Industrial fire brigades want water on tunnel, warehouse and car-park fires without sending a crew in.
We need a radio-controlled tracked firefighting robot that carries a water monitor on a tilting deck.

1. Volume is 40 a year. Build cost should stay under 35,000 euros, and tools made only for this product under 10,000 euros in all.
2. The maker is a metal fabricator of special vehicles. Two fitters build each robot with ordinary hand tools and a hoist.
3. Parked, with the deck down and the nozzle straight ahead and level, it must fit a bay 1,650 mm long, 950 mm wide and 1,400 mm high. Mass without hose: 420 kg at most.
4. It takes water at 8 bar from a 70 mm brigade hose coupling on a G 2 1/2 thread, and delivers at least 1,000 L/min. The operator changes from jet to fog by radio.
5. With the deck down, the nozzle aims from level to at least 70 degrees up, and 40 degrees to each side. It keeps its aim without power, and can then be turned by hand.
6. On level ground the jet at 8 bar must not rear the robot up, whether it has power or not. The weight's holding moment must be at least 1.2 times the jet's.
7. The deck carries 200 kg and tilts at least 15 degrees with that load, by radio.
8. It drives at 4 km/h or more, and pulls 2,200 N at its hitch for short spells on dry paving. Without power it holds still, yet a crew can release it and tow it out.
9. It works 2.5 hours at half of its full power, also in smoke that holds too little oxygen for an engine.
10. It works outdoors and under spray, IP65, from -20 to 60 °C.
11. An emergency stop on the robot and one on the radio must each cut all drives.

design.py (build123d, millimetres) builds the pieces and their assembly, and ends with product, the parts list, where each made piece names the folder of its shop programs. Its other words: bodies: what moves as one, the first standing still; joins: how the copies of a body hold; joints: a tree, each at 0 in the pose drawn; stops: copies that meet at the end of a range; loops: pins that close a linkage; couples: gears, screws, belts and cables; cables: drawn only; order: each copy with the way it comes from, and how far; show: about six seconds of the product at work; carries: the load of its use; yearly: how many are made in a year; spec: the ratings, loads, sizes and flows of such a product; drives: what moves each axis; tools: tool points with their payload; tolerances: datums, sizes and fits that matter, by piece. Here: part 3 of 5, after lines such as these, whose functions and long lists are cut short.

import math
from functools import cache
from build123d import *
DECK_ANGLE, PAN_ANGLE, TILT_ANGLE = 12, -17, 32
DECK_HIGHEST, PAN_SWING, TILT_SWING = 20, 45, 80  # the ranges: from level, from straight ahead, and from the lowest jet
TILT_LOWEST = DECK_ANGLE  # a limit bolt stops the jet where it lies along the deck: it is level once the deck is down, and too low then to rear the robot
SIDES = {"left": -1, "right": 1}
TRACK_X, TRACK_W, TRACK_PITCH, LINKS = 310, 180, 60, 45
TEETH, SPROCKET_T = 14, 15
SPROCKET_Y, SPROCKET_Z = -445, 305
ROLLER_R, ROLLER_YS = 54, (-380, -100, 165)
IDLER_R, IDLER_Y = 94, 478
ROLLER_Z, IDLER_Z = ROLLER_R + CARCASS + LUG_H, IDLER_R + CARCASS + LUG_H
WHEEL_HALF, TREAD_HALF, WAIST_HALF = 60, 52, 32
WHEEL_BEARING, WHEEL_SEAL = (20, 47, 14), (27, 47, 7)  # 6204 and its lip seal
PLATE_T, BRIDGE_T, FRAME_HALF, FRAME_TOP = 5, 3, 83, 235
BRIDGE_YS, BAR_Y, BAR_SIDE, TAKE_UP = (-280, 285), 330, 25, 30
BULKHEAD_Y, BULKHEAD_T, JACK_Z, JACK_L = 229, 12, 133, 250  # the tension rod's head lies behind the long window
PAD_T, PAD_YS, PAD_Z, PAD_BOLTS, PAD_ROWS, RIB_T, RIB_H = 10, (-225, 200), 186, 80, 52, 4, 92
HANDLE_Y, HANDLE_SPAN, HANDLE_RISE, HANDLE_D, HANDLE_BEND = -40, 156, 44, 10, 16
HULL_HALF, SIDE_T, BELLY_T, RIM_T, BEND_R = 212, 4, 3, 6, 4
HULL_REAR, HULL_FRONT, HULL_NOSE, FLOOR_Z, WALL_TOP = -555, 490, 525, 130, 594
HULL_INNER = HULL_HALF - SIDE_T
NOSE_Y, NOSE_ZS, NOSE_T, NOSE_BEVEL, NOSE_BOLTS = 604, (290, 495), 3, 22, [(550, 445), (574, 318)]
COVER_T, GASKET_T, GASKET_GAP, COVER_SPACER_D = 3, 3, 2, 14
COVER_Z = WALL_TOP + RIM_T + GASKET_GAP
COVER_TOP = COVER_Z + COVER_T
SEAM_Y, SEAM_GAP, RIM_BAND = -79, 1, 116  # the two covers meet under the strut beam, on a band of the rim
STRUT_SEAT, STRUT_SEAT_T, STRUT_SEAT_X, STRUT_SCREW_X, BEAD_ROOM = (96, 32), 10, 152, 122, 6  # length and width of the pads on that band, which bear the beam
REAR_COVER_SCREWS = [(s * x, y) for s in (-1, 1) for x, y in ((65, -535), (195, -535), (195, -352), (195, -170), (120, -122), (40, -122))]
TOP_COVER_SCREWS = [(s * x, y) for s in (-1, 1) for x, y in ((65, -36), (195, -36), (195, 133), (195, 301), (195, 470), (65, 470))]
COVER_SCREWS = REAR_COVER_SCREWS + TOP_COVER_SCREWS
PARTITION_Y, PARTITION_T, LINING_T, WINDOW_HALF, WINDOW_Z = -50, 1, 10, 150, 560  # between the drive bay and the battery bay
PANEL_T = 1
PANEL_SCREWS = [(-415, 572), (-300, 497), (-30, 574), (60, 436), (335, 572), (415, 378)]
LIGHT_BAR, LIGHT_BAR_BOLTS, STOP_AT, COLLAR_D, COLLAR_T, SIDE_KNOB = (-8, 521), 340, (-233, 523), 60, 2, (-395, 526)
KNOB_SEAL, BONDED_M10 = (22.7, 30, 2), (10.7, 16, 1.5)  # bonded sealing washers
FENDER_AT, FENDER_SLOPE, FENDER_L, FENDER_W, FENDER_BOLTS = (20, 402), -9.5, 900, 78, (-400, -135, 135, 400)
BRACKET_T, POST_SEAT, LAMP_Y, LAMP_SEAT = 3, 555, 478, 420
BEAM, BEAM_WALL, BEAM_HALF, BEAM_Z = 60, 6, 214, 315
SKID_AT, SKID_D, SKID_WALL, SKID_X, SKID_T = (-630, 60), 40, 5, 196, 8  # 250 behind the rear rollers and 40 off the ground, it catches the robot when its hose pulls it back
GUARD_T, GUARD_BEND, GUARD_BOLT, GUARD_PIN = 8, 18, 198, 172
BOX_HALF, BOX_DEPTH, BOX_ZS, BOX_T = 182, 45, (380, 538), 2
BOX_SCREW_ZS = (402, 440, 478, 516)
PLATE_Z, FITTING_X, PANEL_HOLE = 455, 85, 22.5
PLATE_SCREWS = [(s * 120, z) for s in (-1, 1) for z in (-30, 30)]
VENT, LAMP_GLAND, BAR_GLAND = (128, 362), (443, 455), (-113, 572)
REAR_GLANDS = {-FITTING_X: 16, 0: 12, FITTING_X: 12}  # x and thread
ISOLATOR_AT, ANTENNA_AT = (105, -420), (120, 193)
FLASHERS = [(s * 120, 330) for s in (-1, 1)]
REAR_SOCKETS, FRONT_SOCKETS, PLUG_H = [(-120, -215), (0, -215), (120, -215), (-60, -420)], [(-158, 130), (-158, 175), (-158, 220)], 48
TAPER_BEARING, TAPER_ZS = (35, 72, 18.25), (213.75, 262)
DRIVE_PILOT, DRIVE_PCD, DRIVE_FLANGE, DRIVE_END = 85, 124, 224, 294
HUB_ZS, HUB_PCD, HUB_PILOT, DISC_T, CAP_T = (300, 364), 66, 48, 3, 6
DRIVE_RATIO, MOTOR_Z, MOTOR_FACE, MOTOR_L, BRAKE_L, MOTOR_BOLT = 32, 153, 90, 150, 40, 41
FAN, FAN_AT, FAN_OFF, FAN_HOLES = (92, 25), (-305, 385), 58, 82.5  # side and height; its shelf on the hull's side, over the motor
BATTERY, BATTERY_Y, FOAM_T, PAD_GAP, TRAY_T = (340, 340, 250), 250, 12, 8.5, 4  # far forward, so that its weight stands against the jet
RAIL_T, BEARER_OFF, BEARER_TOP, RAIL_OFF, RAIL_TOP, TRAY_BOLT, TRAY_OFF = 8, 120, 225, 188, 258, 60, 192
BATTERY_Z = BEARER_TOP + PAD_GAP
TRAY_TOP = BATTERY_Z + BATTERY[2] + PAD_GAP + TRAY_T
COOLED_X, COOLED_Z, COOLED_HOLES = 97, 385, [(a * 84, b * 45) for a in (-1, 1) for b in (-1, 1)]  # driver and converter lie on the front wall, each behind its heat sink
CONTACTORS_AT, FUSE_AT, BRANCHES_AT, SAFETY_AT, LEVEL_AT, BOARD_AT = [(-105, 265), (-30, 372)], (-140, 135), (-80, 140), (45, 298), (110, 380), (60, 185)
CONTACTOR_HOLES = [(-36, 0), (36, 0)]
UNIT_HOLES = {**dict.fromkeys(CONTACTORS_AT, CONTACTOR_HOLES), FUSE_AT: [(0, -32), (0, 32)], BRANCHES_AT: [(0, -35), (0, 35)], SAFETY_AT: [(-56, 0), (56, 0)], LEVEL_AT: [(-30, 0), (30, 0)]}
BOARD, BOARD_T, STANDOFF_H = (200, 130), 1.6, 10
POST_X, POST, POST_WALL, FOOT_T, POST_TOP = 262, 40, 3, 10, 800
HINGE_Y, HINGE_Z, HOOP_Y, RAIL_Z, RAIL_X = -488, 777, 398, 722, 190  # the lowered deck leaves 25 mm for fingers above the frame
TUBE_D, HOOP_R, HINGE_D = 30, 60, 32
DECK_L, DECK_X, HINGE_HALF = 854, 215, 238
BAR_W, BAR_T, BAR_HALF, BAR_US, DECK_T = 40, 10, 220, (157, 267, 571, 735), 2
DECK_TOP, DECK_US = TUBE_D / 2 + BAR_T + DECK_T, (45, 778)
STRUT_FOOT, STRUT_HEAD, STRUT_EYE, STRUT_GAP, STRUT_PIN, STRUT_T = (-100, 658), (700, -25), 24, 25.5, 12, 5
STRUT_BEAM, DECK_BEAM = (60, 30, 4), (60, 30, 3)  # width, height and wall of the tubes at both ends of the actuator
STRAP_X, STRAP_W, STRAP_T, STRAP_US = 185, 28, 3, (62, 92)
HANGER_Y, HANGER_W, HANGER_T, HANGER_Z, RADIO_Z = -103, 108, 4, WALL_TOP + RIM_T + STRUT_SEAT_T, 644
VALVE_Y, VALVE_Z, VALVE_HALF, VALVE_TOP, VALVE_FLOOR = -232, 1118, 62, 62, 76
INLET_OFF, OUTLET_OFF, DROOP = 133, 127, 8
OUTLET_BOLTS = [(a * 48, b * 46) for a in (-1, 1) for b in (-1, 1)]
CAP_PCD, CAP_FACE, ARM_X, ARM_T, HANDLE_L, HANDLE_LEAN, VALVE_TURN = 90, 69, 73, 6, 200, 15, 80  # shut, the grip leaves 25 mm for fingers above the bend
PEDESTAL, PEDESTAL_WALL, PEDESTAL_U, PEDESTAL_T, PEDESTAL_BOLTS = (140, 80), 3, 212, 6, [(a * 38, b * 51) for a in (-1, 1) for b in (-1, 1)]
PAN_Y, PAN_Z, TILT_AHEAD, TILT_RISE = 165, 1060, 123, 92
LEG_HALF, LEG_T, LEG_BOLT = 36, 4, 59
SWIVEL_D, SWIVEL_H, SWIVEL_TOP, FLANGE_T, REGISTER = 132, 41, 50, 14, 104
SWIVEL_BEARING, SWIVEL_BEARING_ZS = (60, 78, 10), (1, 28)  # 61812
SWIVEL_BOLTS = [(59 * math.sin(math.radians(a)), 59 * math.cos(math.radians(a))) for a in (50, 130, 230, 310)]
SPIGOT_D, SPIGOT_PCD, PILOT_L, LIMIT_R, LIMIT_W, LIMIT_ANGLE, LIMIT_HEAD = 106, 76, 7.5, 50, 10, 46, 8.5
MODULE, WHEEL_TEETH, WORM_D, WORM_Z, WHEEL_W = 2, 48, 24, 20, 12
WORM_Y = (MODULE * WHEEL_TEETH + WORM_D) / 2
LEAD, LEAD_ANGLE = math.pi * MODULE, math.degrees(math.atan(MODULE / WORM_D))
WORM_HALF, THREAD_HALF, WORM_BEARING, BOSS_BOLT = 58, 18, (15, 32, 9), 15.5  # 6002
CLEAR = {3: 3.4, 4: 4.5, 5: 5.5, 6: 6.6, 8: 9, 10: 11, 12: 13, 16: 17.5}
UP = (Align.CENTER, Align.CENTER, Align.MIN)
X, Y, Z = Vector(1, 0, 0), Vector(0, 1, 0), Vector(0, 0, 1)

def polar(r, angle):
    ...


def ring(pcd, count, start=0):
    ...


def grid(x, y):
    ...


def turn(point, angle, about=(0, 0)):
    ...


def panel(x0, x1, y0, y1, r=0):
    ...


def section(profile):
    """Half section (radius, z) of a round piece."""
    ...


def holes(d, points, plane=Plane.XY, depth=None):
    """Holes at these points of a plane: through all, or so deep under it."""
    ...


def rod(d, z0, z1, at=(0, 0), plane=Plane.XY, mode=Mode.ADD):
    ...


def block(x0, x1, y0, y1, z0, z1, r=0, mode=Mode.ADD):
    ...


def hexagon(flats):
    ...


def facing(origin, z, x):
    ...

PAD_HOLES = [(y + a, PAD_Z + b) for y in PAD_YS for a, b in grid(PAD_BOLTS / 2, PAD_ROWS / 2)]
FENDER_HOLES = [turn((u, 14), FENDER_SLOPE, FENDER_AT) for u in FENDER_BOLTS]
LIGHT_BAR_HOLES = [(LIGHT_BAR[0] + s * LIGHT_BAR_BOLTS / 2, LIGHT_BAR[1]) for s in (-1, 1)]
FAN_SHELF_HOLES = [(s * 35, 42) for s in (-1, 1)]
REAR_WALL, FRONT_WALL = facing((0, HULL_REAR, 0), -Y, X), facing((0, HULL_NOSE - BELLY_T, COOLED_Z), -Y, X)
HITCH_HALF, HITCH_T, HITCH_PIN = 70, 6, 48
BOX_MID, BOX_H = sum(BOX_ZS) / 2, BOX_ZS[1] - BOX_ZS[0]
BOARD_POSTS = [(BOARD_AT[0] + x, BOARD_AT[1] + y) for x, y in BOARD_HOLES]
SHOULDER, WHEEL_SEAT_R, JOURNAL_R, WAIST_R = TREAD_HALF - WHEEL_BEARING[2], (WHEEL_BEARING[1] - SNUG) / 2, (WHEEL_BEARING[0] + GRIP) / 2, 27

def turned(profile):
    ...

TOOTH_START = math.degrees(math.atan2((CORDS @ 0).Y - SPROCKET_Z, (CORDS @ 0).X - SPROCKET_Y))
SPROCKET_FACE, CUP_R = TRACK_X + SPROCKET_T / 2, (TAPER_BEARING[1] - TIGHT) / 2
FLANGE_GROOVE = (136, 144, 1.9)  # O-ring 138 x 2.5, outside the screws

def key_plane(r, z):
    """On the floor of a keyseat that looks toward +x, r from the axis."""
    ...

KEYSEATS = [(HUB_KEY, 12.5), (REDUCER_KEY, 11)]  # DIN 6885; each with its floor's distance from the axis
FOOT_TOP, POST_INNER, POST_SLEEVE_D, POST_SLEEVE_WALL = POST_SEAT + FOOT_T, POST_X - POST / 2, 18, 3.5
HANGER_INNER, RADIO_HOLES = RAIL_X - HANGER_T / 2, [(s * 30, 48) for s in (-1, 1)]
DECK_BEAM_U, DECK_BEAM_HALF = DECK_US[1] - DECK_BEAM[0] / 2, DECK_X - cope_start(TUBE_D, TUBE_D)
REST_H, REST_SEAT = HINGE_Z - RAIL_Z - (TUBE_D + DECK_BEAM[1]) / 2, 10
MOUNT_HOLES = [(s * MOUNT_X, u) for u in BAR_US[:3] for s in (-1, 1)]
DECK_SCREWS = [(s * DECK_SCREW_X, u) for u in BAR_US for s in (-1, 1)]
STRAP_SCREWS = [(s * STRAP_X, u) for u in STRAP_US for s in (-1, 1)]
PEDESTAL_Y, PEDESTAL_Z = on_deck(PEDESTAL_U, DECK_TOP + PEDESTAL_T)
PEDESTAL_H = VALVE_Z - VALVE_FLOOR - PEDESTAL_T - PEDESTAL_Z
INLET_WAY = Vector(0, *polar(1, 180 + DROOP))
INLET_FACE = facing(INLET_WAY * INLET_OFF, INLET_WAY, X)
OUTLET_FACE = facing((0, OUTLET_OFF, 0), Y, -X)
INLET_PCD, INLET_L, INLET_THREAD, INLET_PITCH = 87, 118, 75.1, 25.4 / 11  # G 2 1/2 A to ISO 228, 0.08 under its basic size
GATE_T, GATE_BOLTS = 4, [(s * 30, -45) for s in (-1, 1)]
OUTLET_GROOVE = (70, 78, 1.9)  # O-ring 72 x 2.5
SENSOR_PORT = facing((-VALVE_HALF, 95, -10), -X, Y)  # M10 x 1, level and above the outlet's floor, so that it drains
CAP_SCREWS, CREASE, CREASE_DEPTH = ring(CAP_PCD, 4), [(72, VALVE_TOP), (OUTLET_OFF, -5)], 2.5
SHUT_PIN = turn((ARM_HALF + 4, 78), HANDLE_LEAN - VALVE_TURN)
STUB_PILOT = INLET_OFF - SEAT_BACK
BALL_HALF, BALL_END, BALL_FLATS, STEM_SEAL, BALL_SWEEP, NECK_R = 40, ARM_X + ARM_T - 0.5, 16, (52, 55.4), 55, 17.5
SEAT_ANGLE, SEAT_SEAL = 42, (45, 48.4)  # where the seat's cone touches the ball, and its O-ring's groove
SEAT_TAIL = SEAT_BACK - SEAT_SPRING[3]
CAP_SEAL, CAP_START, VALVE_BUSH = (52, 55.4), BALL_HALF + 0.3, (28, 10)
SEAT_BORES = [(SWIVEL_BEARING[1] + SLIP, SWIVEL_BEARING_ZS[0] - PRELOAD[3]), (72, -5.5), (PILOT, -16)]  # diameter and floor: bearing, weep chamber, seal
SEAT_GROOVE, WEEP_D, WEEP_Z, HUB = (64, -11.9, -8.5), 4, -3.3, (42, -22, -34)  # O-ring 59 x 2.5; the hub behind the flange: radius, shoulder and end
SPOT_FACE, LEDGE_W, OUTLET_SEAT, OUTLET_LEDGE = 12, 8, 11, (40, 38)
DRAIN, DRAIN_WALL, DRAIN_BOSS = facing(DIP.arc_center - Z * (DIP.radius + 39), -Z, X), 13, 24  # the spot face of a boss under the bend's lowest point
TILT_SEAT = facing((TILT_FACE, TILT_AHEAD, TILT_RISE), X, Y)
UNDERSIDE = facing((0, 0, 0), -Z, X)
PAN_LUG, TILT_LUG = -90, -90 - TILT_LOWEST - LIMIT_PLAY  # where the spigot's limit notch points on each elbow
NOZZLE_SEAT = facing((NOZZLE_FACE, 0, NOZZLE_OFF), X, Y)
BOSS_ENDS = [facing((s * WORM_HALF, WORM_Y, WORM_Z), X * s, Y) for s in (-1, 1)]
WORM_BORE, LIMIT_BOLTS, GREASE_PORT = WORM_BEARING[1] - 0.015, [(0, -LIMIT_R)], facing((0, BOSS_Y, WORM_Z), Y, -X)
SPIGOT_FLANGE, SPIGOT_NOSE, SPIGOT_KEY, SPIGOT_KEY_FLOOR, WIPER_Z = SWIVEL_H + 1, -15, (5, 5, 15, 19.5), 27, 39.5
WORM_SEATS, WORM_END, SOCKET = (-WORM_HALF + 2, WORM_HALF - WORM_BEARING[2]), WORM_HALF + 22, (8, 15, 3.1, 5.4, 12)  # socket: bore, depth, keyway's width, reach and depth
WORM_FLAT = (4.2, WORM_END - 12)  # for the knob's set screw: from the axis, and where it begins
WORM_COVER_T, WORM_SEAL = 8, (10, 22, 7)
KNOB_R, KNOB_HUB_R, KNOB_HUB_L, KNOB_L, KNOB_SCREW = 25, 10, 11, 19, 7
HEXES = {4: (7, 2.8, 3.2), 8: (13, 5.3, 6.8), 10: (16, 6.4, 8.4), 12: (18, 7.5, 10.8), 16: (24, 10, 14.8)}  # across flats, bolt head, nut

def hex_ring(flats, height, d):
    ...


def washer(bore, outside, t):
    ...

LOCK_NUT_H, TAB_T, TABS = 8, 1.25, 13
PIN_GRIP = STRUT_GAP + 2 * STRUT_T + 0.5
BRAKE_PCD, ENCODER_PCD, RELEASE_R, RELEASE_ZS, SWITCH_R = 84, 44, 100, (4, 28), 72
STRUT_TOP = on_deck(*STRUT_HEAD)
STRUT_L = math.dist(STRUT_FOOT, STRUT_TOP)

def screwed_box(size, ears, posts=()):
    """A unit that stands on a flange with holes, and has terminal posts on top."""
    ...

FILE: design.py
@cache
def make_inclinometer():
    return screwed_box((46, 40, 24), UNIT_HOLES[LEVEL_AT])


SENSOR_L = 36


@cache
def make_pressure_sensor():
    with BuildPart() as piece:
        revolve(section([(0, -9), (5, -9), (5, 0), (8, 0), (8, SENSOR_L - 8), (4, SENSOR_L), (0, SENSOR_L)]), Axis.Z)
        extrude(hexagon(17), 8)
    return piece.part


CONTACTOR_POSTS = grid(14, 14)


@cache
def make_contactor():
    return screwed_box((56, 56, 58), CONTACTOR_HOLES, CONTACTOR_POSTS)


@cache
def make_safety_relay():
    return screwed_box((100, 70, 26), UNIT_HOLES[SAFETY_AT])


@cache
def make_fan():
    side, height = FAN
    with BuildPart() as piece:
        block(-side / 2, side / 2, -side / 2, side / 2, 0, height, 5)
        holes(side - 4, [(0, 0)])
        rod(36, 0, height - 2)
        with PolarLocations(31, 4):
            Box(30, 3, 3, align=UP)
        with Locations((0, 0, height / 2 + 1)), PolarLocations(28, 7):
            Box(26, 20, 1.5, rotation=(40, 0, 0))
        holes(CLEAR[4], grid(FAN_HOLES / 2, FAN_HOLES / 2))
    return piece.part


@cache
def make_main_fuse():
    return screwed_box((32, 50, 28), UNIT_HOLES[FUSE_AT], [(0, s * 16) for s in (-1, 1)])


BRANCH_POSTS = grid(11, 16)


@cache
def make_branch_fuses():
    return screwed_box((40, 56, 26), UNIT_HOLES[BRANCHES_AT], BRANCH_POSTS)


BATTERY_POSTS = [(s * 125, 205) for s in (-1, 1)]


@cache
def make_battery():
    w, d, h = BATTERY
    with BuildPart() as piece:
        block(-w / 2, w / 2, -d / 2, d / 2, 0, h, 10)
        for s in (-1, 1):  # two sunk handles
            block(s * 115 - 40, s * 115 + 40, -65, 65, h - 55, h, 12, Mode.SUBTRACT)
            rod(20, -65, 65, (s * 115, h - 11), Plane.XZ)
        for post in BATTERY_POSTS:
            rod(22, d / 2, d / 2 + 14, post, Plane.XZ)
    return piece.part


def panel_part(head, length=24):
    """A round fitting with an M22 x 1.5 shank for a 22.5 panel hole."""
    return turned([(0, -length), (11, -length), (11, 0), *head])


@cache
def make_panel_nut():
    return hex_ring(28, 6, 22)


@cache
def make_stop_button():
    return panel_part([(15, 0), (15, 12), (11, 12), (11, 18), (20, 18), (20, 31, 7), (0, 34)], 44)


@cache
def make_stop_collar():
    return washer(PANEL_HOLE, COLLAR_D, COLLAR_T)


@cache
def make_lead_socket():
    """With its plug screwed on."""
    return panel_part([(15, 0), (15, 4), (12, 4), (12, 7), (14, 7), (14, 22), (10, 24), (10, PLUG_H - 10), (6, PLUG_H), (0, PLUG_H)], 18)


@cache
def make_battery_isolator():
    with BuildPart() as piece:
        add(panel_part([(36, 0), (36, 26, 6), (24, 26), (24, 34), (0, 34)], 30))
        extrude(Plane.XZ * panel(-26, 26, 28, 52, 8), 7, both=True)
    return piece.part


@cache
def make_flasher():
    return panel_part([(52, 0), (52, 12), (46, 14), (44, 44, 22), (0, 48)])


@cache
def make_sounder():
    return panel_part([(26, 0), (26, 24, 4), (18, 24), (16, 20), (0, 20)])


@cache
def make_antenna():
    return panel_part([(30, 0), (30, 16, 6), (6, 20), (5, 66, 3), (0, 66)])


@cache
def make_charging_socket():
    return panel_part([(20, 0), (20, 4), (17, 4), (17, 16, 3), (0, 16)], 30)


@cache
def make_key_switch():
    with BuildPart() as piece:
        add(panel_part([(20, 0), (20, 6), (14, 10), (0, 10)], 30))
        block(-2.5, 2.5, -12, 12, 10, 24, 2)
    return piece.part


@cache
def make_charge_gauge():
    return panel_part([(14, 0), (14, 4), (11, 6), (0, 6)], 30)


@cache
def make_vent_plug():
    with BuildPart() as piece:
        revolve(section([(0, -10), (6, -10), (6, 0), (13, 0), (13, 11, 3), (0, 11)]), Axis.Z)
    return piece.part


@cache
def make_drain_valve():
    with BuildPart() as piece:
        revolve(section([(0, -11), (5, -11), (5, 0), (6, 0), (6, 15, 2), (0, 15)]), Axis.Z)
        extrude(hexagon(17), 8)
    return piece.part


@cache
def make_star_knob():
    """Pulled and twisted, it holds the brake of its side off, so that a dead robot can be towed; until it is let go, the brake's switch keeps the drives dead."""
    with BuildPart() as piece:
        add(panel_part([(15, 0), (15, 4), (10, 4), (10, 16), (25, 20), (25, 32, 4), (0, 32)], 40))
        holes(16, ring(56, 5))
    return piece.part


@cache
def make_light_bar():
    """Six reflectors in a row."""
    with BuildPart() as piece:
        block(-180, 180, -39, 39, 0, 5, 10)
        block(-162, 162, -34, 34, 5, 34, 6)
        with BuildSketch(Plane.XY.offset(34)), GridLocations(53, 0, 6, 1):
            Rectangle(47, 56)
        extrude(amount=-16, taper=35, mode=Mode.SUBTRACT)
        holes(CLEAR[4], [(s * LIGHT_BAR_BOLTS / 2, 0) for s in (-1, 1)])
    return piece.part


@cache
def make_work_lamp():
    """It stands on a round foot, and shines along +y."""
    with BuildPart() as piece:
        rod(26, 0, 24)
        extrude(Plane.XZ.offset(-34) * panel(-38, 38, 22, 98, 12), 34)
        extrude(Plane.XZ * panel(-32, 32, 22, 92, 12), 18)
        holes(26, [(x, 60 + z) for x, z in grid(16, 16)], facing((0, 34, 0), Y, -X), 4)
        holes(10, [(0, 0)], UNDERSIDE, 21)
    return piece.part


@cache
def make_radio_receiver():
    with BuildPart() as piece:
        block(-38, 38, 0, 58, 0, 52, 6)
        holes(4, RADIO_HOLES, facing((0, 0, 0), -Z, -X), 10)
    return piece.part


COUPLING_L, TAIL_L = 76, 70


@cache
def make_hose_coupling():
    """Brigade coupling for 70 mm hose on a G 2 1/2 female thread; z = 0 is the stub's end."""
    with BuildPart() as piece:
        revolve(section([(INLET_THREAD / 2, -20), (46, -20), (46, -8), (53, -6), (53, 4), (49, 6), (49, 22), (53, 24), (53, 34), (47, 38), (44, COUPLING_L - 20), (31, COUPLING_L - 20), (31, 0), (INLET_THREAD / 2, 0)]), Axis.Z)
        with Locations((0, 0, 14)), PolarLocations(51, 4, 45):
            Box(10, 12, 16)
    return piece.part


@cache
def make_hose_tail():
    return turned([(31, 0), (43, 0), (43, 22), (41, 24), (41, TAIL_L), (31, TAIL_L)])


# ---------------------------------------------------------------- where each copy stands, and how it gets there
PLACES, BODIES, JOINS, ORDER, JOINTS, COUPLES, DRIVES = {}, {"chassis": []}, [], [], [], [], []
HERE = Location()
DRY = ("Screw M3x6", "Screw M3x25", "Screw M4x30", "Button screw M4x12", "Screw M5x16")  # next to plastics; all other screws get thread lock, which also seals those that pass into the hull


def at(origin, z=Z, x=X):
    return facing(origin, z, x).location


def toward(place, way=Z):
    """A direction of that place, in the robot's frame."""
    return list((place * Pos(*way)).position - place.position)


def spot(place, *point):
    return list((place * Pos(*point)).position)


def put(piece, place, body="chassis"):
    PLACES.setdefault(piece, []).append(place)
    copy = f"{piece}-{len(PLACES[piece])}"
    BODIES.setdefault(body, []).append(copy)
    return copy


def fit(steps, piece, place, way=None, travel=40, body="chassis", **more):
    """One copy goes in from that way (its own +z if none is given)."""
    copy = put(piece, place, body)
    bring(steps, [copy], way or toward(place), travel, **more)
    return copy


def bring(steps, copies, way=Z, travel=40, **more):
    if not steps:
        steps.append({"put": copies})
    elif "path" in more or "in_place" in more:
        steps.append({"put": copies, **more})
    else:
        steps.append({"put": copies, "from": list(way), "travel": travel, **more})


def built_aside(steps, name, own, way=Z, travel=40, **more):
    ORDER.append({"group": name, "steps": own})
    bring(steps, ["@" + name], way, travel, **more)


def screws(steps, piece, place, points=((0, 0),), body="chassis", out=None, lock="thread lock"):
    """Screws, nuts or washers on a face, driven along its normal; out is their way, one by one, where they lie deep inside."""
    length = piece.partition("x")[2]
    locked = length.isdigit() and piece not in DRY
    copies = [put(piece + f", {lock}" * locked, place * Pos(*p), body) for p in points]
    for some in [[copy] for copy in copies] if out else [copies]:
        bring(steps, some, toward(place), (int(length) if length.isdigit() else 25) + 3, **({"path": out} if out else {}))
    return copies


def bearing(steps, name, place, way, travel, inner, outer):
    copies = [put(name + " inner ring", place, inner), put(name + " outer ring", place, outer)]
    bring(steps, copies, way, travel)
    return copies


def seal(steps, bore, place, body):
    """An O-ring is stretched over the lands into its groove; "opened" is the nearest word"""
    return fit(steps, f"O-ring {bore}", place, body=body, in_place="opened")


def join(how, copy, *others):
    JOINS.extend([copy, other, how] for other in others)


def hinge(name, on, moves, place, **more):
    JOINTS.append({"name": name, "type": "hinge", "on": on, "moves": moves, "at": list(place.position), "axis": toward(place), **more})


def hull_side(s, x=HULL_HALF, y=0, z=0):
    """On a side of the hull, facing out, with its x forward. Its y points up on the right, down on the left."""
    return at((s * x, y, z), X * s, Y)


def inside(s, y=0, z=0):
    """On the same side from within, facing in."""
    return at((s * HULL_INNER, y, z), -X * s, Y)


def cooled(s):
    """Where the driver (right) and the converter (left) lie on the front wall; y points up."""
    return FRONT_WALL.location * Pos(s * COOLED_X, 0)


def fan_shelf(s):
    return at((s * HULL_INNER, *FAN_AT), -X * s, -Y * s)


def fan_place(s):
    return Pos(s * (HULL_INNER - FAN_OFF), FAN_AT[0], FAN_AT[1] + TRAY_T)


def brake_place(s):
    """Its release lever points inward."""
    return at((s * MOTOR_Z, SPROCKET_Y + MOTOR_FACE + MOTOR_L, SPROCKET_Z), Y, -X) * Rot(0, 0, 120 * s)


def upright(s, inner, t):
    """For a plate drawn in y and z that lies from inner to inner + t on that side."""
    return Plane.YZ.offset(inner if s > 0 else -inner - t).location


def flip(s, points):
    return [(y, s * z) for y, z in points]


def panel_fitting(steps, piece, place, wall):
    copy = fit(steps, piece, place, travel=50)
    fit(steps, "Panel nut", place * Pos(0, 0, -wall) * Rot(180, 0, 0), travel=40)
    return copy


def weld_hull():
    belly = fit(ORDER, "Hull belly", HERE)
    ribs = [fit(ORDER, "Floor rib", at((0, y + RIB_T / 2, FLOOR_Z + BELLY_T), -Y), Z, 500) for y in PAD_YS]
    wall = fit(ORDER, "Partition", at((0, PARTITION_Y, 0), -Y), Z, 500)
    sides = {s: fit(ORDER, "Hull side", upright(s, HULL_INNER, SIDE_T), X * s) for s in SIDES.values()}
    rails = [fit(ORDER, "Battery rail", at((0, BATTERY_Y + s * off, top - RAIL_T), Z, X * s), travel=400) for off, top in ((BEARER_OFF, BEARER_TOP), (RAIL_OFF, RAIL_TOP)) for s in (-1, 1)]
    for across in (belly, wall, *ribs, *rails):
        join("weld", across, *sides.values())
    join("weld", belly, wall, *ribs)
    top = fit(ORDER, "Hull rim", Pos(0, 0, WALL_TOP))
    join("weld", top, belly, wall, *sides.values())
    join("weld", top, *(fit(ORDER, "Strut seat", at((s * STRUT_SEAT_X, SEAM_Y, WALL_TOP + RIM_T), Z, X * s)) for s in SIDES.values()))
    beam = fit(ORDER, "Rear beam", at((0, HULL_REAR - BEAM / 2, BEAM_Z), X, -Z), -Y)
    join("weld", beam, belly, fit(ORDER, "Tapped pad", at((0, HULL_REAR - BEAM, BEAM_Z), -Y)))
    for s in SIDES.values():
        join("weld", beam, fit(ORDER, "Guard pad", at((0, HULL_REAR - BEAM + BEAM_WALL, BEAM_Z), Y, X * s), X * s, 260))
    knees = [fit(ORDER, "Skid knee", upright(s, SKID_X, SKID_T), -Z) for s in SIDES.values()]
    for knee in knees:
        join("weld", knee, belly, beam)
    join("weld", fit(ORDER, "Skid tube", at((0, *SKID_AT), X, Y), -Z), *knees)
    for x in (BOX_T - BOX_HALF, BOX_HALF - BOX_T - 6):
        join("weld", belly, fit(ORDER, "Rear box rail", at((x, HULL_REAR, BOX_MID), X, Z), -Y))
    for s, side in sides.items():
        for y, z in ((HINGE_Y, POST_SEAT), (HOOP_Y, POST_SEAT), (LAMP_Y, LAMP_SEAT)):
            join("weld", side, fit(ORDER, "Post bracket", at((s * HULL_HALF, y, z), X * s, Y * s)))

def fit_wheel(steps, name, piece, s, y, z):
    """A roller or idler on its axle; it rises between the track plates."""
    own, place = [], at((s * TRACK_X, y, z), X, Y)
    wheel = fit(own, piece, place, body=name)
    axle = fit(own, "Wheel axle", place, travel=160)
    for end in (place, place * Rot(180, 0, 0)):
        inner, outer = bearing(own, "Wheel bearing", end * Pos(0, 0, SHOULDER), toward(end), 45, "chassis", name)
        join("press", inner, axle)
        join("press", outer, wheel)
        fit(own, "Axle spacer", end * Pos(0, 0, TREAD_HALF))
        join("press", wheel, fit(own, "Wheel seal", end * Pos(0, 0, WHEEL_HALF - WHEEL_SEAL[2]), body=name))
    built_aside(steps, name, own, -Z, 200)
    hinge(name, "chassis", name, place)
    return wheel


def fit_track_frame(side, s):
    steps, middle = [], s * TRACK_X
    inner = fit(steps, "Inner track plate", upright(s, TRACK_X - FRAME_HALF - PLATE_T, PLATE_T))
    for y in PAD_YS:
        join("weld", inner, fit(steps, "Frame pad", hull_side(s, y=y, z=PAD_Z), -X * s))
    bridge = fit(steps, "Track bridge", Pos(middle, 0, FRAME_TOP - BRIDGE_T), X * s)
    bulkhead = fit(steps, "Bulkhead", at((middle, BULKHEAD_Y + BULKHEAD_T, JACK_Z), -Y), X * s)
    outer = fit(steps, "Outer track plate", upright(s, TRACK_X + FRAME_HALF, PLATE_T), X * s)
    join("weld", bridge, inner, outer, fit(steps, "Track handle", at((s * (TRACK_X + FRAME_HALF - 8), HANDLE_Y, FRAME_TOP), X, Y), Z))
    join("weld", bulkhead, inner, outer)
    jack = at((middle, BAR_Y - BAR_SIDE / 2, JACK_Z), Y)
    fit(steps, "Threaded rod M12x250", jack, travel=JACK_L)
    tail, height = BAR_Y - BAR_SIDE / 2 - JACK_L + 2, HEXES[12][2]
    for y in (tail + 2 * height, tail + height):  # jammed, they are its head, for a ratchet ring spanner
        fit(steps, "Nut M12", at((middle, y, JACK_Z), -Y), travel=y - tail + 10)
    fit(steps, "Tension bar", at((middle, BAR_Y, IDLER_Z), X, Y), -Z, 120)
    wheels = {f"{side} roller {k + 1}": ("Road roller", y, ROLLER_Z) for k, y in enumerate(ROLLER_YS)} | {f"{side} idler": ("Idler", IDLER_Y, IDLER_Z)}
    wheels = {name: fit_wheel(steps, name, piece, s, y, z) for name, (piece, y, z) in wheels.items()}
    for out in (-1, 1):
        face = at((middle + out * (FRAME_HALF + PLATE_T), 0, 0), X * out, Y)
        fit(steps, "Slide plate", face * Pos(BAR_Y, out * IDLER_Z))
        for lift, points in ((0, [(y, ROLLER_Z) for y in ROLLER_YS]), (PLATE_T, [(BAR_Y, IDLER_Z), (IDLER_Y, IDLER_Z)])):
            screws(steps, "Washer M12", face * Pos(0, 0, lift), flip(out, points))
            heads = face * Pos(0, 0, lift + 2.5), flip(out, points)
            bolts = screws(steps, "Bolt M12x30" if lift else "Bolt M12x25", *heads)
            if out == s:
                JOINS.extend([bolt, cap, "press"] for bolt, cap in zip(bolts, screws(steps, "Bolt cap", *heads)))
    built_aside(ORDER, f"{side} track frame", steps, X * s, 100)
    for piece, lift in (("Bonded seal M10", 0), ("Screw M10x20", BONDED_M10[2])):
        screws(ORDER, piece, inside(s) * Pos(0, 0, lift), flip(-s, PAD_HOLES), out=[[-s * 60, 0, 0], [0, 0, 450]])
    return wheels


def fit_drive(side, s, wheels):
    turning, rotor = f"{side} sprocket", f"{side} rotor"
    axis = hull_side(s, 0, SPROCKET_Y, SPROCKET_Z)
    keyed, motor = axis * Rot(0, 0, s * TOOTH_START), at((s * MOTOR_Z, SPROCKET_Y + MOTOR_FACE, SPROCKET_Z), Y, -X)
    steps = []
    reducer = [put("Reducer case", axis), put("Reducer output", keyed, turning), put("Reducer input", motor, rotor)]
    bring(steps, reducer)
    machine = [put("Drive motor stator", motor), put("Drive motor rotor", motor, rotor)]
    bring(steps, machine, Y, 50)
    screws(steps, "Screw M8x25", motor * Pos(0, 0, 12), grid(MOTOR_BOLT, MOTOR_BOLT))
    brake = brake_place(s)
    bring(steps, [put("Brake magnet", brake), put("Brake disc", motor * Pos(0, 0, MOTOR_L), rotor)], Y, 60)
    screws(steps, "Screw M5x50", brake * Pos(0, 0, BRAKE_L), ring(BRAKE_PCD, 3, 30))
    fit(steps, "Drive encoder", brake * Pos(0, 0, BRAKE_L))
    screws(steps, "Screw M3x25", brake * Pos(0, 0, BRAKE_L + 18), ring(ENCODER_PCD, 2))
    built_aside(ORDER, f"{side} gearmotor", steps, path=[[-s * 45, 0, 0], [0, 0, 420]])

    steps, out, inward = [], X * s, -X * s
    housing = fit(steps, "Drive housing", axis)
    first = bearing(steps, "Taper bearing", axis * Pos(0, 0, TAPER_ZS[1]), out, 40, turning, "chassis")
    shaft = fit(steps, "Drive shaft", keyed, out, 200, turning)
    second = bearing(steps, "Taper bearing", axis * Pos(0, 0, TAPER_ZS[0]), inward, 130, turning, "chassis")
    join("press", shaft, first[0], second[0])
    fit(steps, "Tab washer", keyed * Pos(0, 0, TAPER_ZS[0] - TAB_T), inward, 110, turning)
    fit(steps, "Lock nut", keyed * Pos(0, 0, TAPER_ZS[0] - TAB_T - LOCK_NUT_H), inward, 110, turning)
    join("press", housing, first[1], second[1], fit(steps, "Shaft seal", axis * Pos(0, 0, DRIVE_END - 10), out, 90))
    for name, ((w, h, length, z), floor) in zip(("Hub key", "Reducer key"), KEYSEATS):
        fit(steps, name, keyed * key_plane(floor, z).location, body=turning)
    fit(steps, "O-ring 138", axis * Pos(0, 0, HULL_HALF + FLANGE_GROOVE[2] / 2), inward, 110)
    built_aside(ORDER, f"{side} bearing unit", steps, out, 300)
    for piece, lift in (("Bonded seal M8", 0), ("Screw M8x30", 1)):
        screws(ORDER, piece, axis * Pos(0, 0, DRIVE_FLANGE + lift), ring(DRIVE_PCD, 6, 30))

    steps, cap = [], keyed * Pos(0, 0, HUB_ZS[1] + DISC_T + CAP_T)
    join("press", shaft, fit(steps, "Sprocket hub", keyed, body=turning))
    sprocket = fit(steps, "Sprocket", keyed * Pos(0, 0, SPROCKET_FACE - SPROCKET_T), inward, body=turning)
    fit(steps, "Sprocket disc", keyed * Pos(0, 0, HUB_ZS[1]), body=turning)
    fit(steps, "Hub cap", keyed * Pos(0, 0, HUB_ZS[1] + DISC_T), body=turning)
    screws(steps, "Bolt M8x70", cap, ring(HUB_PCD, 6, 30), turning)
    built_aside(ORDER, f"{side} sprocket", steps, out, 130)
    screws(ORDER, "Bolt M12x30", cap, body=turning)
    track = fit(ORDER, "Track", Plane.YZ.offset(s * TRACK_X).location, in_place="wound")

    hinge(f"{side} track", "chassis", turning, at((s * TRACK_X, SPROCKET_Y, SPROCKET_Z), X, Y))
    hinge(rotor, "chassis", rotor, motor)
    COUPLES.append({"follows": rotor, "drive": f"{side} track", "ratio": s * DRIVE_RATIO, "between": [reducer[2], reducer[1]], "unit": True})
    COUPLES.extend({"follows": name, "drive": f"{side} track", "between": [wheel, sprocket], "belt": track} for name, wheel in wheels.items())
    DRIVES.append({"joint": f"{side} track", "by": machine, "rated": 145, "peak": 300, "speed": 560, "brake": True})


def fit_nose():
    fit(ORDER, "Nose guard", HERE, Y, 100)
    for s in SIDES.values():
        screws(ORDER, "Button screw M8x16", hull_side(s), flip(s, NOSE_BOLTS))
        screws(ORDER, "Nut M8", inside(s) * Pos(0, 0, NOSE_T), flip(-s, NOSE_BOLTS))


def fit_cooling():
    """Unit and sink are set on the wall with heat-conducting sealant, and four screws draw all three together. A fan over each motor stirs the drive bay's air against the hull."""
    for s, unit in zip(SIDES.values(), ("Converter", "Motor driver")):
        fit(ORDER, "Heat sink", Pos(s * COOLED_X, HULL_NOSE, COOLED_Z), travel=220)
        way_in = [[0, -120, 0], [-s * 30, 0, 0], [0, 0, 320]]
        fit(ORDER, unit, cooled(s), path=way_in)
        for piece, lift in (("Washer M4", 4), ("Screw M4x16", 4.8)):
            screws(ORDER, piece, cooled(s) * Pos(0, 0, lift), COOLED_HOLES, out=way_in)
        steps, way_in = [], [[-s * 60, 0, 0], [0, 0, 260]]
        fit(steps, "Fan shelf", fan_shelf(s))
        fit(steps, "Fan", fan_place(s))
        screws(steps, "Screw M4x30", fan_place(s) * Pos(0, 0, FAN[1]), grid(FAN_HOLES / 2, FAN_HOLES / 2))
        built_aside(ORDER, f"fan {(s + 3) // 2}", steps, path=way_in)
        screws(ORDER, "Screw M4x8", fan_shelf(s) * Pos(0, 0, TRAY_T), FAN_SHELF_HOLES, out=way_in)


def fit_electrics():
    for s in SIDES.values():
        lining = at((0, PARTITION_Y + LINING_T * (s > 0), 0), -Y * s, X * s)
        join("glue", "Partition-1", fit(ORDER, "Partition lining", lining, path=[[0, 45, 0], [-s * 40, 0, 0], [0, 0, 500]]))
    for s, bearer in zip((-1, 1), ("Battery rail-1", "Battery rail-2")):
        join("glue", bearer, fit(ORDER, "Battery pad", Pos(0, BATTERY_Y + s * BEARER_OFF, BEARER_TOP), travel=500))
    fit(ORDER, "Battery", Pos(0, BATTERY_Y, BATTERY_Z), travel=500)
    steps = []
    tray = fit(steps, "Battery tray", HERE)
    for s in (-1, 1):
        join("glue", tray, fit(steps, "Battery pad", at((0, BATTERY_Y + s * 143, TRAY_TOP - TRAY_T), -Z), travel=280))
    for piece, where in (*(("Contactor", one) for one in CONTACTORS_AT), ("Main fuse", FUSE_AT), ("Branch fuses", BRANCHES_AT), ("Safety relay", SAFETY_AT), ("Inclinometer", LEVEL_AT)):
        fit(steps, piece, Pos(*where, TRAY_TOP))
        screws(steps, "Screw M4x8", Pos(*where, TRAY_TOP + 4), UNIT_HOLES[where], lock="nylon patch")  # thread lock would craze their housings
    screws(steps, "Standoff", Pos(0, 0, TRAY_TOP), BOARD_POSTS)
    fit(steps, "Controller board", Pos(*BOARD_AT, TRAY_TOP + STANDOFF_H))
    screws(steps, "Screw M3x6", Pos(0, 0, TRAY_TOP + STANDOFF_H + BOARD_T), BOARD_POSTS)
    built_aside(ORDER, "electronics", steps, Z, 500)
    screws(ORDER, "Screw M8x12", Pos(0, BATTERY_Y, RAIL_TOP + TRAY_T), grid(TRAY_BOLT, TRAY_OFF))


def fit_sides():
    for s in SIDES.values():
        wall, skin = hull_side(s), hull_side(s, HULL_HALF + PANEL_T)
        fender = at((s * HULL_HALF, *FENDER_AT), X * s, Vector(0, *polar(s, FENDER_SLOPE)))
        fit(ORDER, "Fender", fender, travel=100)
        for piece, lift in (("Washer M4", 2), ("Button screw M4x6", 2.8)):
            screws(ORDER, piece, wall * Pos(0, 0, lift), flip(s, FENDER_HOLES))
        fit(ORDER, "Side panel", upright(s, HULL_HALF, PANEL_T), X * s, 100)
        screws(ORDER, "Button screw M4x6", skin, flip(s, PANEL_SCREWS))
        fit(ORDER, "Light bar", skin * Pos(LIGHT_BAR[0], s * LIGHT_BAR[1]))
        screws(ORDER, "Button screw M4x10", skin * Pos(0, 0, 5), flip(s, LIGHT_BAR_HOLES))
        seat = hull_side(s, HULL_HALF, *STOP_AT)
        if s > 0:
            fit(ORDER, "Stop collar", seat)
            panel_fitting(ORDER, "Stop button", seat * Pos(0, 0, COLLAR_T), COLLAR_T + SIDE_T)
        else:
            panel_fitting(ORDER, "Sounder", seat, SIDE_T)
        seat = hull_side(s, HULL_HALF, *SIDE_KNOB)
        fit(ORDER, "Bonded seal M22", seat)
        panel_fitting(ORDER, "Star knob", seat * Pos(0, 0, KNOB_SEAL[2]), KNOB_SEAL[2] + SIDE_T)
        screws(ORDER, "Cable gland M12", wall, flip(s, [LAMP_GLAND, BAR_GLAND]))
        fit(ORDER, "Work lamp", Pos(s * POST_X, LAMP_Y, LAMP_SEAT), travel=30)
        shelf = at((s * POST_X, LAMP_Y, LAMP_SEAT - BRACKET_T), -Z)
        screws(ORDER, "Washer M10", shelf)
        screws(ORDER, "Bolt M10x20", shelf * Pos(0, 0, 2))


def fit_rear():
    screws(ORDER, "Vent plug", REAR_WALL.location, [VENT])
    screws(ORDER, "Thin nut M12", REAR_WALL.location * Pos(*VENT, -BELLY_T) * Rot(180, 0, 0), out=[[0, 10, 0], [0, 0, 120], [0, 50, 0], [0, 0, 200]])
    for x, d in REAR_GLANDS.items():
        screws(ORDER, f"Cable gland M{d}", at((x, HULL_REAR + BELLY_T, PLATE_Z), Y), out=[[0, 70, 0], [0, 0, 200]])
        screws(ORDER, f"Thin nut M{d}", REAR_WALL.location, [(x, PLATE_Z)])
    steps, box = [], at((0, HULL_REAR, BOX_MID), -Y)
    plate = at((0, HULL_REAR - BOX_DEPTH, PLATE_Z), -Y)
    fit(steps, "Rear box", box)
    fit(steps, "Rear plate", plate)
    screws(steps, "Button screw M4x8", plate * Pos(0, 0, 2), PLATE_SCREWS)
    screws(steps, "Nut M4", plate * Pos(0, 0, -BOX_T) * Rot(180, 0, 0), PLATE_SCREWS)
    for piece, x in (("Charging socket", -FITTING_X), ("Charge gauge", 0), ("Key switch", FITTING_X)):
        panel_fitting(steps, piece, plate * Pos(x, 0, 2), BOX_T + 2)
    built_aside(ORDER, "rear box", steps, -Y, 70)
    beam = at((0, HULL_REAR - BEAM, BEAM_Z), -Y)
    for side, s in SIDES.items():
        screws(ORDER, "Button screw M5x8", hull_side(s, BOX_HALF), flip(s, [(HULL_REAR - 22, z) for z in BOX_SCREW_ZS]))
        fit(ORDER, f"Rear guard {side}", Pos(0, HULL_REAR - BEAM, 0), -Y)
        screws(ORDER, "Button screw M8x25", beam * Pos(0, 0, GUARD_T), [(s * GUARD_PIN, 0)])
        screws(ORDER, "Washer M12", beam * Pos(0, 0, GUARD_T), [(s * GUARD_BOLT, 0)])
        screws(ORDER, "Bolt M12x30", beam * Pos(0, 0, GUARD_T + 2.5), [(s * GUARD_BOLT, 0)])
    hitch, bolts = beam * Pos(0, 0, PAD_T), [(s * PAD_BOLTS / 2, 0) for s in (-1, 1)]
    fit(ORDER, "Hitch", hitch)
    screws(ORDER, "Washer M10", hitch * Pos(0, 0, HITCH_T), bolts)
    screws(ORDER, "Bolt M10x20", hitch * Pos(0, 0, HITCH_T + 2), bolts)
    pin = hitch * at((0, 0, HITCH_PIN), X, Y)
    fit(ORDER, "Hitch sleeve", pin, -Y)
    screws(ORDER, "Bolt M16x160", pin * Pos(0, 0, HITCH_HALF))
    screws(ORDER, "Nut M16", pin * Pos(0, 0, -HITCH_HALF) * Rot(180, 0, 0))


def fit_cover():
    top = Pos(0, 0, COVER_TOP)
    gasket = fit(ORDER, "Cover gasket", Pos(0, 0, WALL_TOP + RIM_T - (GASKET_T - GASKET_GAP) / 2))
    join("glue", "Hull rim-1", gasket, *screws(ORDER, "Cover spacer", Pos(0, 0, WALL_TOP + RIM_T), COVER_SCREWS))
    covers = {"Rear cover": (REAR_COVER_SCREWS, {"Battery isolator": [ISOLATOR_AT], "Lead socket": REAR_SOCKETS}),
              "Top cover": (TOP_COVER_SCREWS, {"Antenna": [ANTENNA_AT], "Flasher": FLASHERS, "Lead socket": FRONT_SOCKETS})}
    for name, (points, fittings) in covers.items():
        steps = []
        fit(steps, name, Pos(0, 0, COVER_Z))
        for piece, places in fittings.items():
            for where in places:
                panel_fitting(steps, piece, top * Pos(*where), COVER_T)
        built_aside(ORDER, name.lower(), steps, Z, 80)
        screws(ORDER, "Button screw M6x12", top, points)


def fit_tube_frame():
    """With the deck, its actuator and the monitor, it lifts off after six screws and seven plugs."""
    steps = []
    cross = fit(steps, "Cross tube", at((0, HINGE_Y, RAIL_Z), X, Y))
    rails = [fit(steps, "Side rail", at((s * RAIL_X, HINGE_Y, RAIL_Z), Y)) for s in SIDES.values()]
    front = fit(steps, "Front hoop", at((0, HOOP_Y, FOOT_TOP), -Y), Y)
    join("weld", cross, *rails)
    join("weld", front, *rails)
    for s in SIDES.values():
        post = fit(steps, "Rear post", Pos(s * POST_X, HINGE_Y, FOOT_TOP), X * s)
        sleeve = fit(steps, "Post sleeve", hull_side(s, POST_X, HINGE_Y, HINGE_Z), travel=45)
        join("weld", post, cross, sleeve, fit(steps, "Post cap", Pos(s * POST_X, HINGE_Y, POST_TOP)))
        for leg, y in ((post, HINGE_Y), (front, HOOP_Y)):
            join("weld", leg, fit(steps, "Frame foot", Pos(s * POST_X, y, POST_SEAT), -Z))
    hangers = [fit(steps, "Hanger", upright(s, HANGER_INNER, HANGER_T), -Z) for s in SIDES.values()]
    beam = fit(steps, "Strut beam", at((0, SEAM_Y, HANGER_Z + STRUT_BEAM[1] / 2), X, Y), -Z)
    for s, rail, hanger in zip(SIDES.values(), rails, hangers):
        join("weld", hanger, rail, beam)
        join("weld", beam, fit(steps, "Strut lug", upright(s, STRUT_GAP / 2, STRUT_T), Z))
    built_aside(ORDER, "tube frame", steps, Z, 200)
    screws(ORDER, "Screw M10x12", Pos(0, SEAM_Y, HANGER_Z + STRUT_BEAM[2]), [(s * STRUT_SCREW_X, 0) for s in SIDES.values()], out=[[0, 0, 45]])
    for s in SIDES.values():
        screws(ORDER, "Bolt M10x16", at((s * POST_X, 0, POST_SEAT - BRACKET_T), -Z), [(0, -HINGE_Y), (0, -HOOP_Y)], out=[[0, 0, -22], [s * 180, 0, 0]])
        fit(ORDER, "Radio receiver", at((s * HANGER_INNER, HANGER_Y, RADIO_Z), -X * s, -Y * s), path=[[-s * 50, 0, 0], [0, 0, 150]])
        screws(ORDER, "Button screw M4x12", hull_side(s, HANGER_INNER + HANGER_T, HANGER_Y, RADIO_Z), flip(s, RADIO_HOLES))


DECK = Pos(0, HINGE_Y, HINGE_Z) * Rot(DECK_ANGLE, 0, 0)
STRUT = at((0, *STRUT_FOOT), Vector(0, *STRUT_TOP) - Vector(0, *STRUT_FOOT), -X)


def fit_deck():
    steps, hinge_line, along, up = [], DECK * at((0, 0, 0), X, Y), toward(DECK, Y), toward(DECK)
    beam = fit(steps, "Deck beam", DECK * at((0, DECK_BEAM_U, 0), X, Y), body="deck")
    sides = [fit(steps, "Deck side tube", DECK * at((s * DECK_X, 0, 0), Y, X * s), X * s, body="deck") for s in SIDES.values()]
    barrel = fit(steps, "Hinge tube", hinge_line, toward(DECK, -Y), body="deck")
    for across in (beam, barrel, fit(steps, "Deck front tube", DECK * at((0, DECK_L, 0), X, Y), along, body="deck")):
        join("weld", across, *sides)
    for u in BAR_US:
        bar = fit(steps, "Deck bar", DECK * Pos(0, u, TUBE_D / 2), body="deck")
        join("weld", bar, *sides)
    join("weld", beam, bar, *(fit(steps, "Deck lug", DECK * upright(s, STRUT_GAP / 2, STRUT_T), toward(DECK, -Z), 70, "deck") for s in SIDES.values()))
    for end in (hinge_line, hinge_line * Rot(180, 0, 0)):
        join("press", barrel, fit(steps, "Hinge bush", end * Pos(0, 0, HINGE_HALF), body="deck"))
    for s in SIDES.values():
        rest = DECK * at((s * RAIL_X, DECK_BEAM_U, -DECK_BEAM[1] / 2), -Z)
        fit(steps, "Deck rest", rest, body="deck")
        screws(steps, "Screw M5x16", rest * Pos(0, 0, REST_SEAT), body="deck")
    fit(steps, "Hinge axle", hinge_line, travel=500)
    fit(steps, "Deck plate", DECK, body="deck")
    screws(steps, "Button screw M6x10", DECK * Pos(0, 0, DECK_TOP), DECK_SCREWS, "deck")
    for s in SIDES.values():
        fit(steps, "Deck strap", DECK * Pos(s * STRAP_X, 0), body="deck")
    screws(steps, "Button screw M8x16", DECK * Pos(0, 0, DECK_TOP + STRAP_T), STRAP_SCREWS, "deck")
    screws(steps, "Nut M8", DECK * at((0, 0, DECK_TOP - DECK_T), -Z), flip(-1, STRAP_SCREWS), "deck")
    actuator = [put("Deck actuator case", STRUT, "strut"), put("Deck actuator rod", STRUT * Pos(0, 0, STRUT_L), "strut rod")]
    bring(ORDER, actuator, Z, 200)
    built_aside(ORDER, "deck", steps, up, 80)
    for s in SIDES.values():
        screws(ORDER, "Bolt M10x55", hull_side(s, POST_X + POST / 2, HINGE_Y, HINGE_Z))
    for where, body in ((STRUT_FOOT, "chassis"), (STRUT_TOP, "deck")):
        head = at((STRUT_GAP / 2 + STRUT_T, *where), X, Y)
        pin = fit(ORDER, "Clevis pin", head, travel=45, body=body)
        join("snap", pin, fit(ORDER, "Pin clip", head * Pos(0, 0, -PIN_GRIP - 1.22) * Rot(0, 0, 90 if body == "deck" else -90), -Z if body == "deck" else Z, 25, body))
    reach = [math.dist(STRUT_FOOT, turn(STRUT_HEAD, angle, (HINGE_Y, HINGE_Z))) - STRUT_L for angle in (0, DECK_HIGHEST)]
    hinge("deck", "chassis", "deck", hinge_line, range=[-DECK_ANGLE, DECK_HIGHEST - DECK_ANGLE])
    hinge("strut swing", "chassis", "strut", at((0, *STRUT_FOOT), X, Y))
    JOINTS.append({"name": "deck lift", "type": "slide", "on": "strut", "moves": "strut rod", "at": spot(STRUT, 0, 0, 200), "axis": toward(STRUT), "range": reach})
    DRIVES.append({"joint": "deck lift", "by": actuator, "rated": 10000, "peak": 12500, "speed": 6})


VALVE = Pos(0, VALVE_Y, VALVE_Z)
PAN_BASE = Pos(0, PAN_Y, PAN_Z)
PAN_ELBOW = PAN_BASE * Pos(0, 0, SWIVEL_TOP) * Rot(0, 0, PAN_ANGLE)
TILT_BASE = PAN_ELBOW * TILT_SEAT.location
TILT_ELBOW = TILT_BASE * Pos(0, 0, SWIVEL_TOP) * Rot(0, 0, TILT_ANGLE)
NOZZLE = TILT_ELBOW * NOZZLE_SEAT.location
INLET = VALVE * INLET_FACE.location
PILOT_SEAL = 4.1 - PILOT_L


def fit_valve():
    steps, foot = [], DECK * Pos(0, PEDESTAL_U, DECK_TOP)
    column = fit(steps, "Pedestal", Pos(0, PEDESTAL_Y, PEDESTAL_Z), body="deck")
    head = Pos(0, PEDESTAL_Y, PEDESTAL_Z + PEDESTAL_H)
    join("weld", column, fit(steps, "Pedestal foot", foot, toward(DECK, -Z), body="deck"), fit(steps, "Pedestal head", head, body="deck"))
    built_aside(ORDER, "pedestal", steps, toward(DECK))
    screws(ORDER, "Bolt M8x20", DECK * Pos(0, 0, DECK_TOP + PEDESTAL_T), MOUNT_HOLES[:4], "deck")

    steps, ball, axis = [], [], VALVE * at((0, 0, 0), X, Y)
    body = fit(steps, "Valve body", VALVE, body="deck")
    fit(ball, "Valve ball", axis, body="valve")
    ends = (axis, axis * Rot(180, 0, 0))
    for end in ends:
        seal(ball, 20, end * Pos(0, 0, sum(STEM_SEAL) / 2), "valve")
    built_aside(steps, "valve ball", ball, X, 150)
    for end, s in zip(ends, (1, -1)):
        cap = []
        join("press", fit(cap, "Valve cap", end, body="deck"), fit(cap, "Valve bush", end, toward(end, -Z), body="deck"))
        seal(cap, 76, end * Pos(0, 0, sum(CAP_SEAL) / 2), "deck")
        built_aside(steps, f"valve cap {(s + 3) // 2}", cap, X * s, 45)
        screws(steps, "Button screw M5x16", end * Pos(0, 0, CAP_FACE), CAP_SCREWS, "deck")
        join("press", body, fit(steps, "Dowel 8x32", end * Pos(SHUT_PIN[0], s * SHUT_PIN[1], VALVE_HALF - 12), body="deck"))
    fit(steps, "Handle gate", VALVE * Pos(0, 0, VALVE_TOP), Z, 60, "deck")
    screws(steps, "Button screw M6x12", VALVE * Pos(0, 0, VALVE_TOP + GATE_T), GATE_BOLTS, "deck")
    for end, s in zip(ends, (1, -1)):
        fit(steps, "Handle arm", VALVE * upright(s, ARM_X, ARM_T), X * s, body="valve")
        screws(steps, "Wide washer M8", end * Pos(0, 0, ARM_X + ARM_T), body="valve")
        screws(steps, "Button screw M8x12", end * Pos(0, 0, ARM_X + ARM_T + 2), body="valve")
    grip = axis * Pos(*polar(HANDLE_L, 90 + HANDLE_LEAN))
    fit(steps, "Handle grip", grip, Z, body="valve")
    for end in (grip, grip * Rot(180, 0, 0)):
        screws(steps, "Button screw M8x20", end * Pos(0, 0, ARM_X + ARM_T), body="valve")
    centre, seat, stub = INLET * Pos(0, 0, -INLET_OFF), [], []
    fit(seat, "Valve seat", centre, body="deck")
    seal(seat, 56, centre * Pos(0, 0, sum(SEAT_SEAL) / 2), "deck")
    built_aside(steps, "valve seat", seat, toward(INLET), INLET_OFF)
    fit(steps, "Seat spring", centre * Pos(0, 0, SEAT_TAIL), travel=INLET_OFF, body="deck")
    fit(stub, "Inlet stub", INLET, body="deck")
    seal(stub, 56, INLET * Pos(0, 0, PILOT_SEAL + PILOT_L - STUB_PILOT), "deck")
    built_aside(steps, "inlet", stub, toward(INLET), STUB_PILOT + 20)
    screws(steps, "Screw M6x20", INLET * Pos(0, 0, 10), ring(INLET_PCD, 4, 45), "deck", [list(INLET_WAY * 140)])
    fit(steps, "O-ring 72", VALVE * OUTLET_FACE.location * Pos(0, 0, -OUTLET_GROOVE[2] / 2), body="deck")
    fit(steps, "Waterway bend", PAN_BASE, Y, body="deck")
    for piece, lift in (("Bonded seal M10", 0), ("Drain valve", BONDED_M10[2])):
        screws(steps, piece, PAN_BASE * DRAIN.location * Pos(0, 0, lift), body="deck")
    screws(steps, "Pressure sensor", VALVE * SENSOR_PORT.location, body="deck")
    for s in SIDES.values():
        screws(steps, "Screw M6x20", VALVE * OUTLET_FACE.location * Pos(0, 0, OUTLET_SEAT), [p for p in OUTLET_BOLTS if p[0] * s < 0], "deck", [[0, 23, 0], [s * 60, 0, 0]])
    built_aside(ORDER, "valve and bend", steps, Z, 100)
    screws(ORDER, "Bolt M8x20", head * Rot(180, 0, 0), PEDESTAL_BOLTS, "deck")
    for s in SIDES.values():
        fit(ORDER, "Monitor leg", DECK * at((s * LEG_HALF, BAR_US[2], DECK_TOP), Z, X * s), X * s, body="deck")
    screws(ORDER, "Bolt M8x16", DECK * Pos(0, 0, DECK_TOP + LEG_T), MOUNT_HOLES[4:], "deck")
    pin = DECK * at((0, BAR_US[2], DECK_TOP + LEG_BOLT), X, Y)
    screws(ORDER, "Bolt M10x90", pin * Pos(0, 0, LEG_HALF + LEG_T), body="deck")
    screws(ORDER, "Nut M10", pin * Rot(180, 0, 0) * Pos(0, 0, LEG_HALF + LEG_T), body="deck")
    hinge("valve", "deck", "valve", axis, range=[-VALVE_TURN, 0], holds_by=["O-ring 20-1", "Valve cap-1"])

def fit_swivel(steps, name, fixed, base, angle, span, rated, speed):
    """Builds the swivel on the elbow that it turns; angle is where its limit notch points."""
    own, keyed, back, worm_body = [], base * Rot(0, 0, angle), toward(base, -Z), name + " worm"
    spigot = fit(own, "Swivel spigot", keyed, body=name)
    seal(own, 56, keyed * Pos(0, 0, SWIVEL_TOP - PILOT_SEAL), name)
    seal(own, 63, keyed * Pos(0, 0, WIPER_Z), name)
    built_aside(steps, name + " spigot", own, back)
    screws(steps, "Countersunk screw M5x16", keyed * at((0, 0, SPIGOT_FLANGE), -Z), ring(SPIGOT_PCD, 6, 30), name)
    own = []
    housing = fit(own, "Swivel housing", base, body=fixed)
    upper = bearing(own, "Swivel bearing", base * Pos(0, 0, SWIVEL_BEARING_ZS[1]), back, 45, name, fixed)
    screws(own, "Screw M5x8", base * Pos(0, 0, SWIVEL_H), LIMIT_BOLTS, fixed)
    screws(own, "Grease nipple", base * GREASE_PORT.location, body=fixed)
    built_aside(steps, name + " housing", own, back, 70)
    fit(steps, "Wheel key", keyed * key_plane(SPIGOT_KEY_FLOOR, SPIGOT_KEY[3]).location, body=name, path=[[6 * v for v in toward(keyed, X)], [50 * v for v in back]])
    wheel = fit(steps, "Worm wheel", keyed, back, 50, name)
    lower = bearing(steps, "Swivel bearing", base * Pos(0, 0, SWIVEL_BEARING_ZS[0]), back, 30, name, fixed)
    join("press", spigot, upper[0], lower[0])
    join("snap", spigot, fit(steps, "Circlip", keyed * Pos(0, 0, -1), back, 20, name))

    shaft = base * at((0, WORM_Y, WORM_Z), X, -Y) * Rot(0, 0, WHEEL_TEETH * (angle - 90))
    motor_end, knob_end = (base * end.location for end in BOSS_ENDS)
    worm = fit(steps, "Worm", shaft, toward(motor_end), 140, worm_body, lead=LEAD, at=list(shaft.position))
    for z, end in zip(WORM_SEATS, (motor_end, knob_end)):
        inner, outer = bearing(steps, "Worm bearing", shaft * Pos(0, 0, z), toward(end), 40, worm_body, fixed)
        join("press", worm, inner)
        join("press", housing, outer)
    motor = [put("Swivel motor case", motor_end, fixed), put("Swivel motor shaft", shaft, worm_body)]
    bring(steps, motor, toward(motor_end), 25)
    screws(steps, "Screw M4x12", motor_end * Pos(0, 0, 5), grid(BOSS_BOLT, BOSS_BOLT), fixed)
    own = []
    join("press", fit(own, "Worm cover", knob_end, body=fixed), fit(own, "Worm seal", knob_end * Pos(0, 0, WORM_COVER_T - WORM_SEAL[2]), body=fixed))
    built_aside(steps, name + " worm cover", own, toward(knob_end))
    screws(steps, "Screw M4x16", knob_end * Pos(0, 0, WORM_COVER_T), grid(BOSS_BOLT, BOSS_BOLT), fixed)
    knob = shaft * Pos(0, 0, WORM_HALF + WORM_COVER_T + 0.5)
    fit(steps, "Override knob", knob, body=worm_body)
    screws(steps, "Set screw M4x6", knob * key_plane(WORM_FLAT[0] + 6, KNOB_SCREW).location, body=worm_body)
    hinge(name, fixed, name, base * Pos(0, 0, WORM_Z), range=span)
    hinge(worm_body, fixed, worm_body, shaft)
    COUPLES.append({"follows": worm_body, "drive": name, "ratio": WHEEL_TEETH, "between": [worm, wheel]})
    DRIVES.append({"joint": name, "by": motor, "rated": rated, "peak": 2 * rated, "speed": speed})


def mount_swivel(steps, name, own, base, body):
    """Both outer rings slide in their seats; the wave spring holds the bearings against the housing's shoulder, the way that the water pushes them."""
    seal(steps, 59, base * Pos(0, 0, sum(SEAT_GROOVE[1:]) / 2), body)
    fit(steps, "Bearing spring", base * Pos(0, 0, SEAT_BORES[0][1]), body=body)
    built_aside(steps, name, own, toward(base), 40)
    screws(steps, "Screw M6x25", base * at((0, 0, -SPOT_FACE), -Z), SWIVEL_BOLTS, body, [[28 * v for v in toward(base, -Z)]])


def fit_head():
    tilt, pan = [], []
    fit(tilt, "Tilt elbow", TILT_ELBOW, body="tilt")
    fit_swivel(tilt, "tilt", "pan", TILT_BASE, TILT_ANGLE + TILT_LUG, [TILT_LOWEST - TILT_ANGLE, TILT_LOWEST + TILT_SWING - TILT_ANGLE], 32, 24)
    fit(pan, "Pan elbow", PAN_ELBOW, body="pan")
    fit_swivel(pan, "pan", "deck", PAN_BASE, PAN_ANGLE + PAN_LUG, [-PAN_SWING - PAN_ANGLE, PAN_SWING - PAN_ANGLE], 32, 24)
    mount_swivel(ORDER, "pan head", pan, PAN_BASE, "deck")
    mount_swivel(ORDER, "tilt head", tilt, TILT_BASE, "pan")
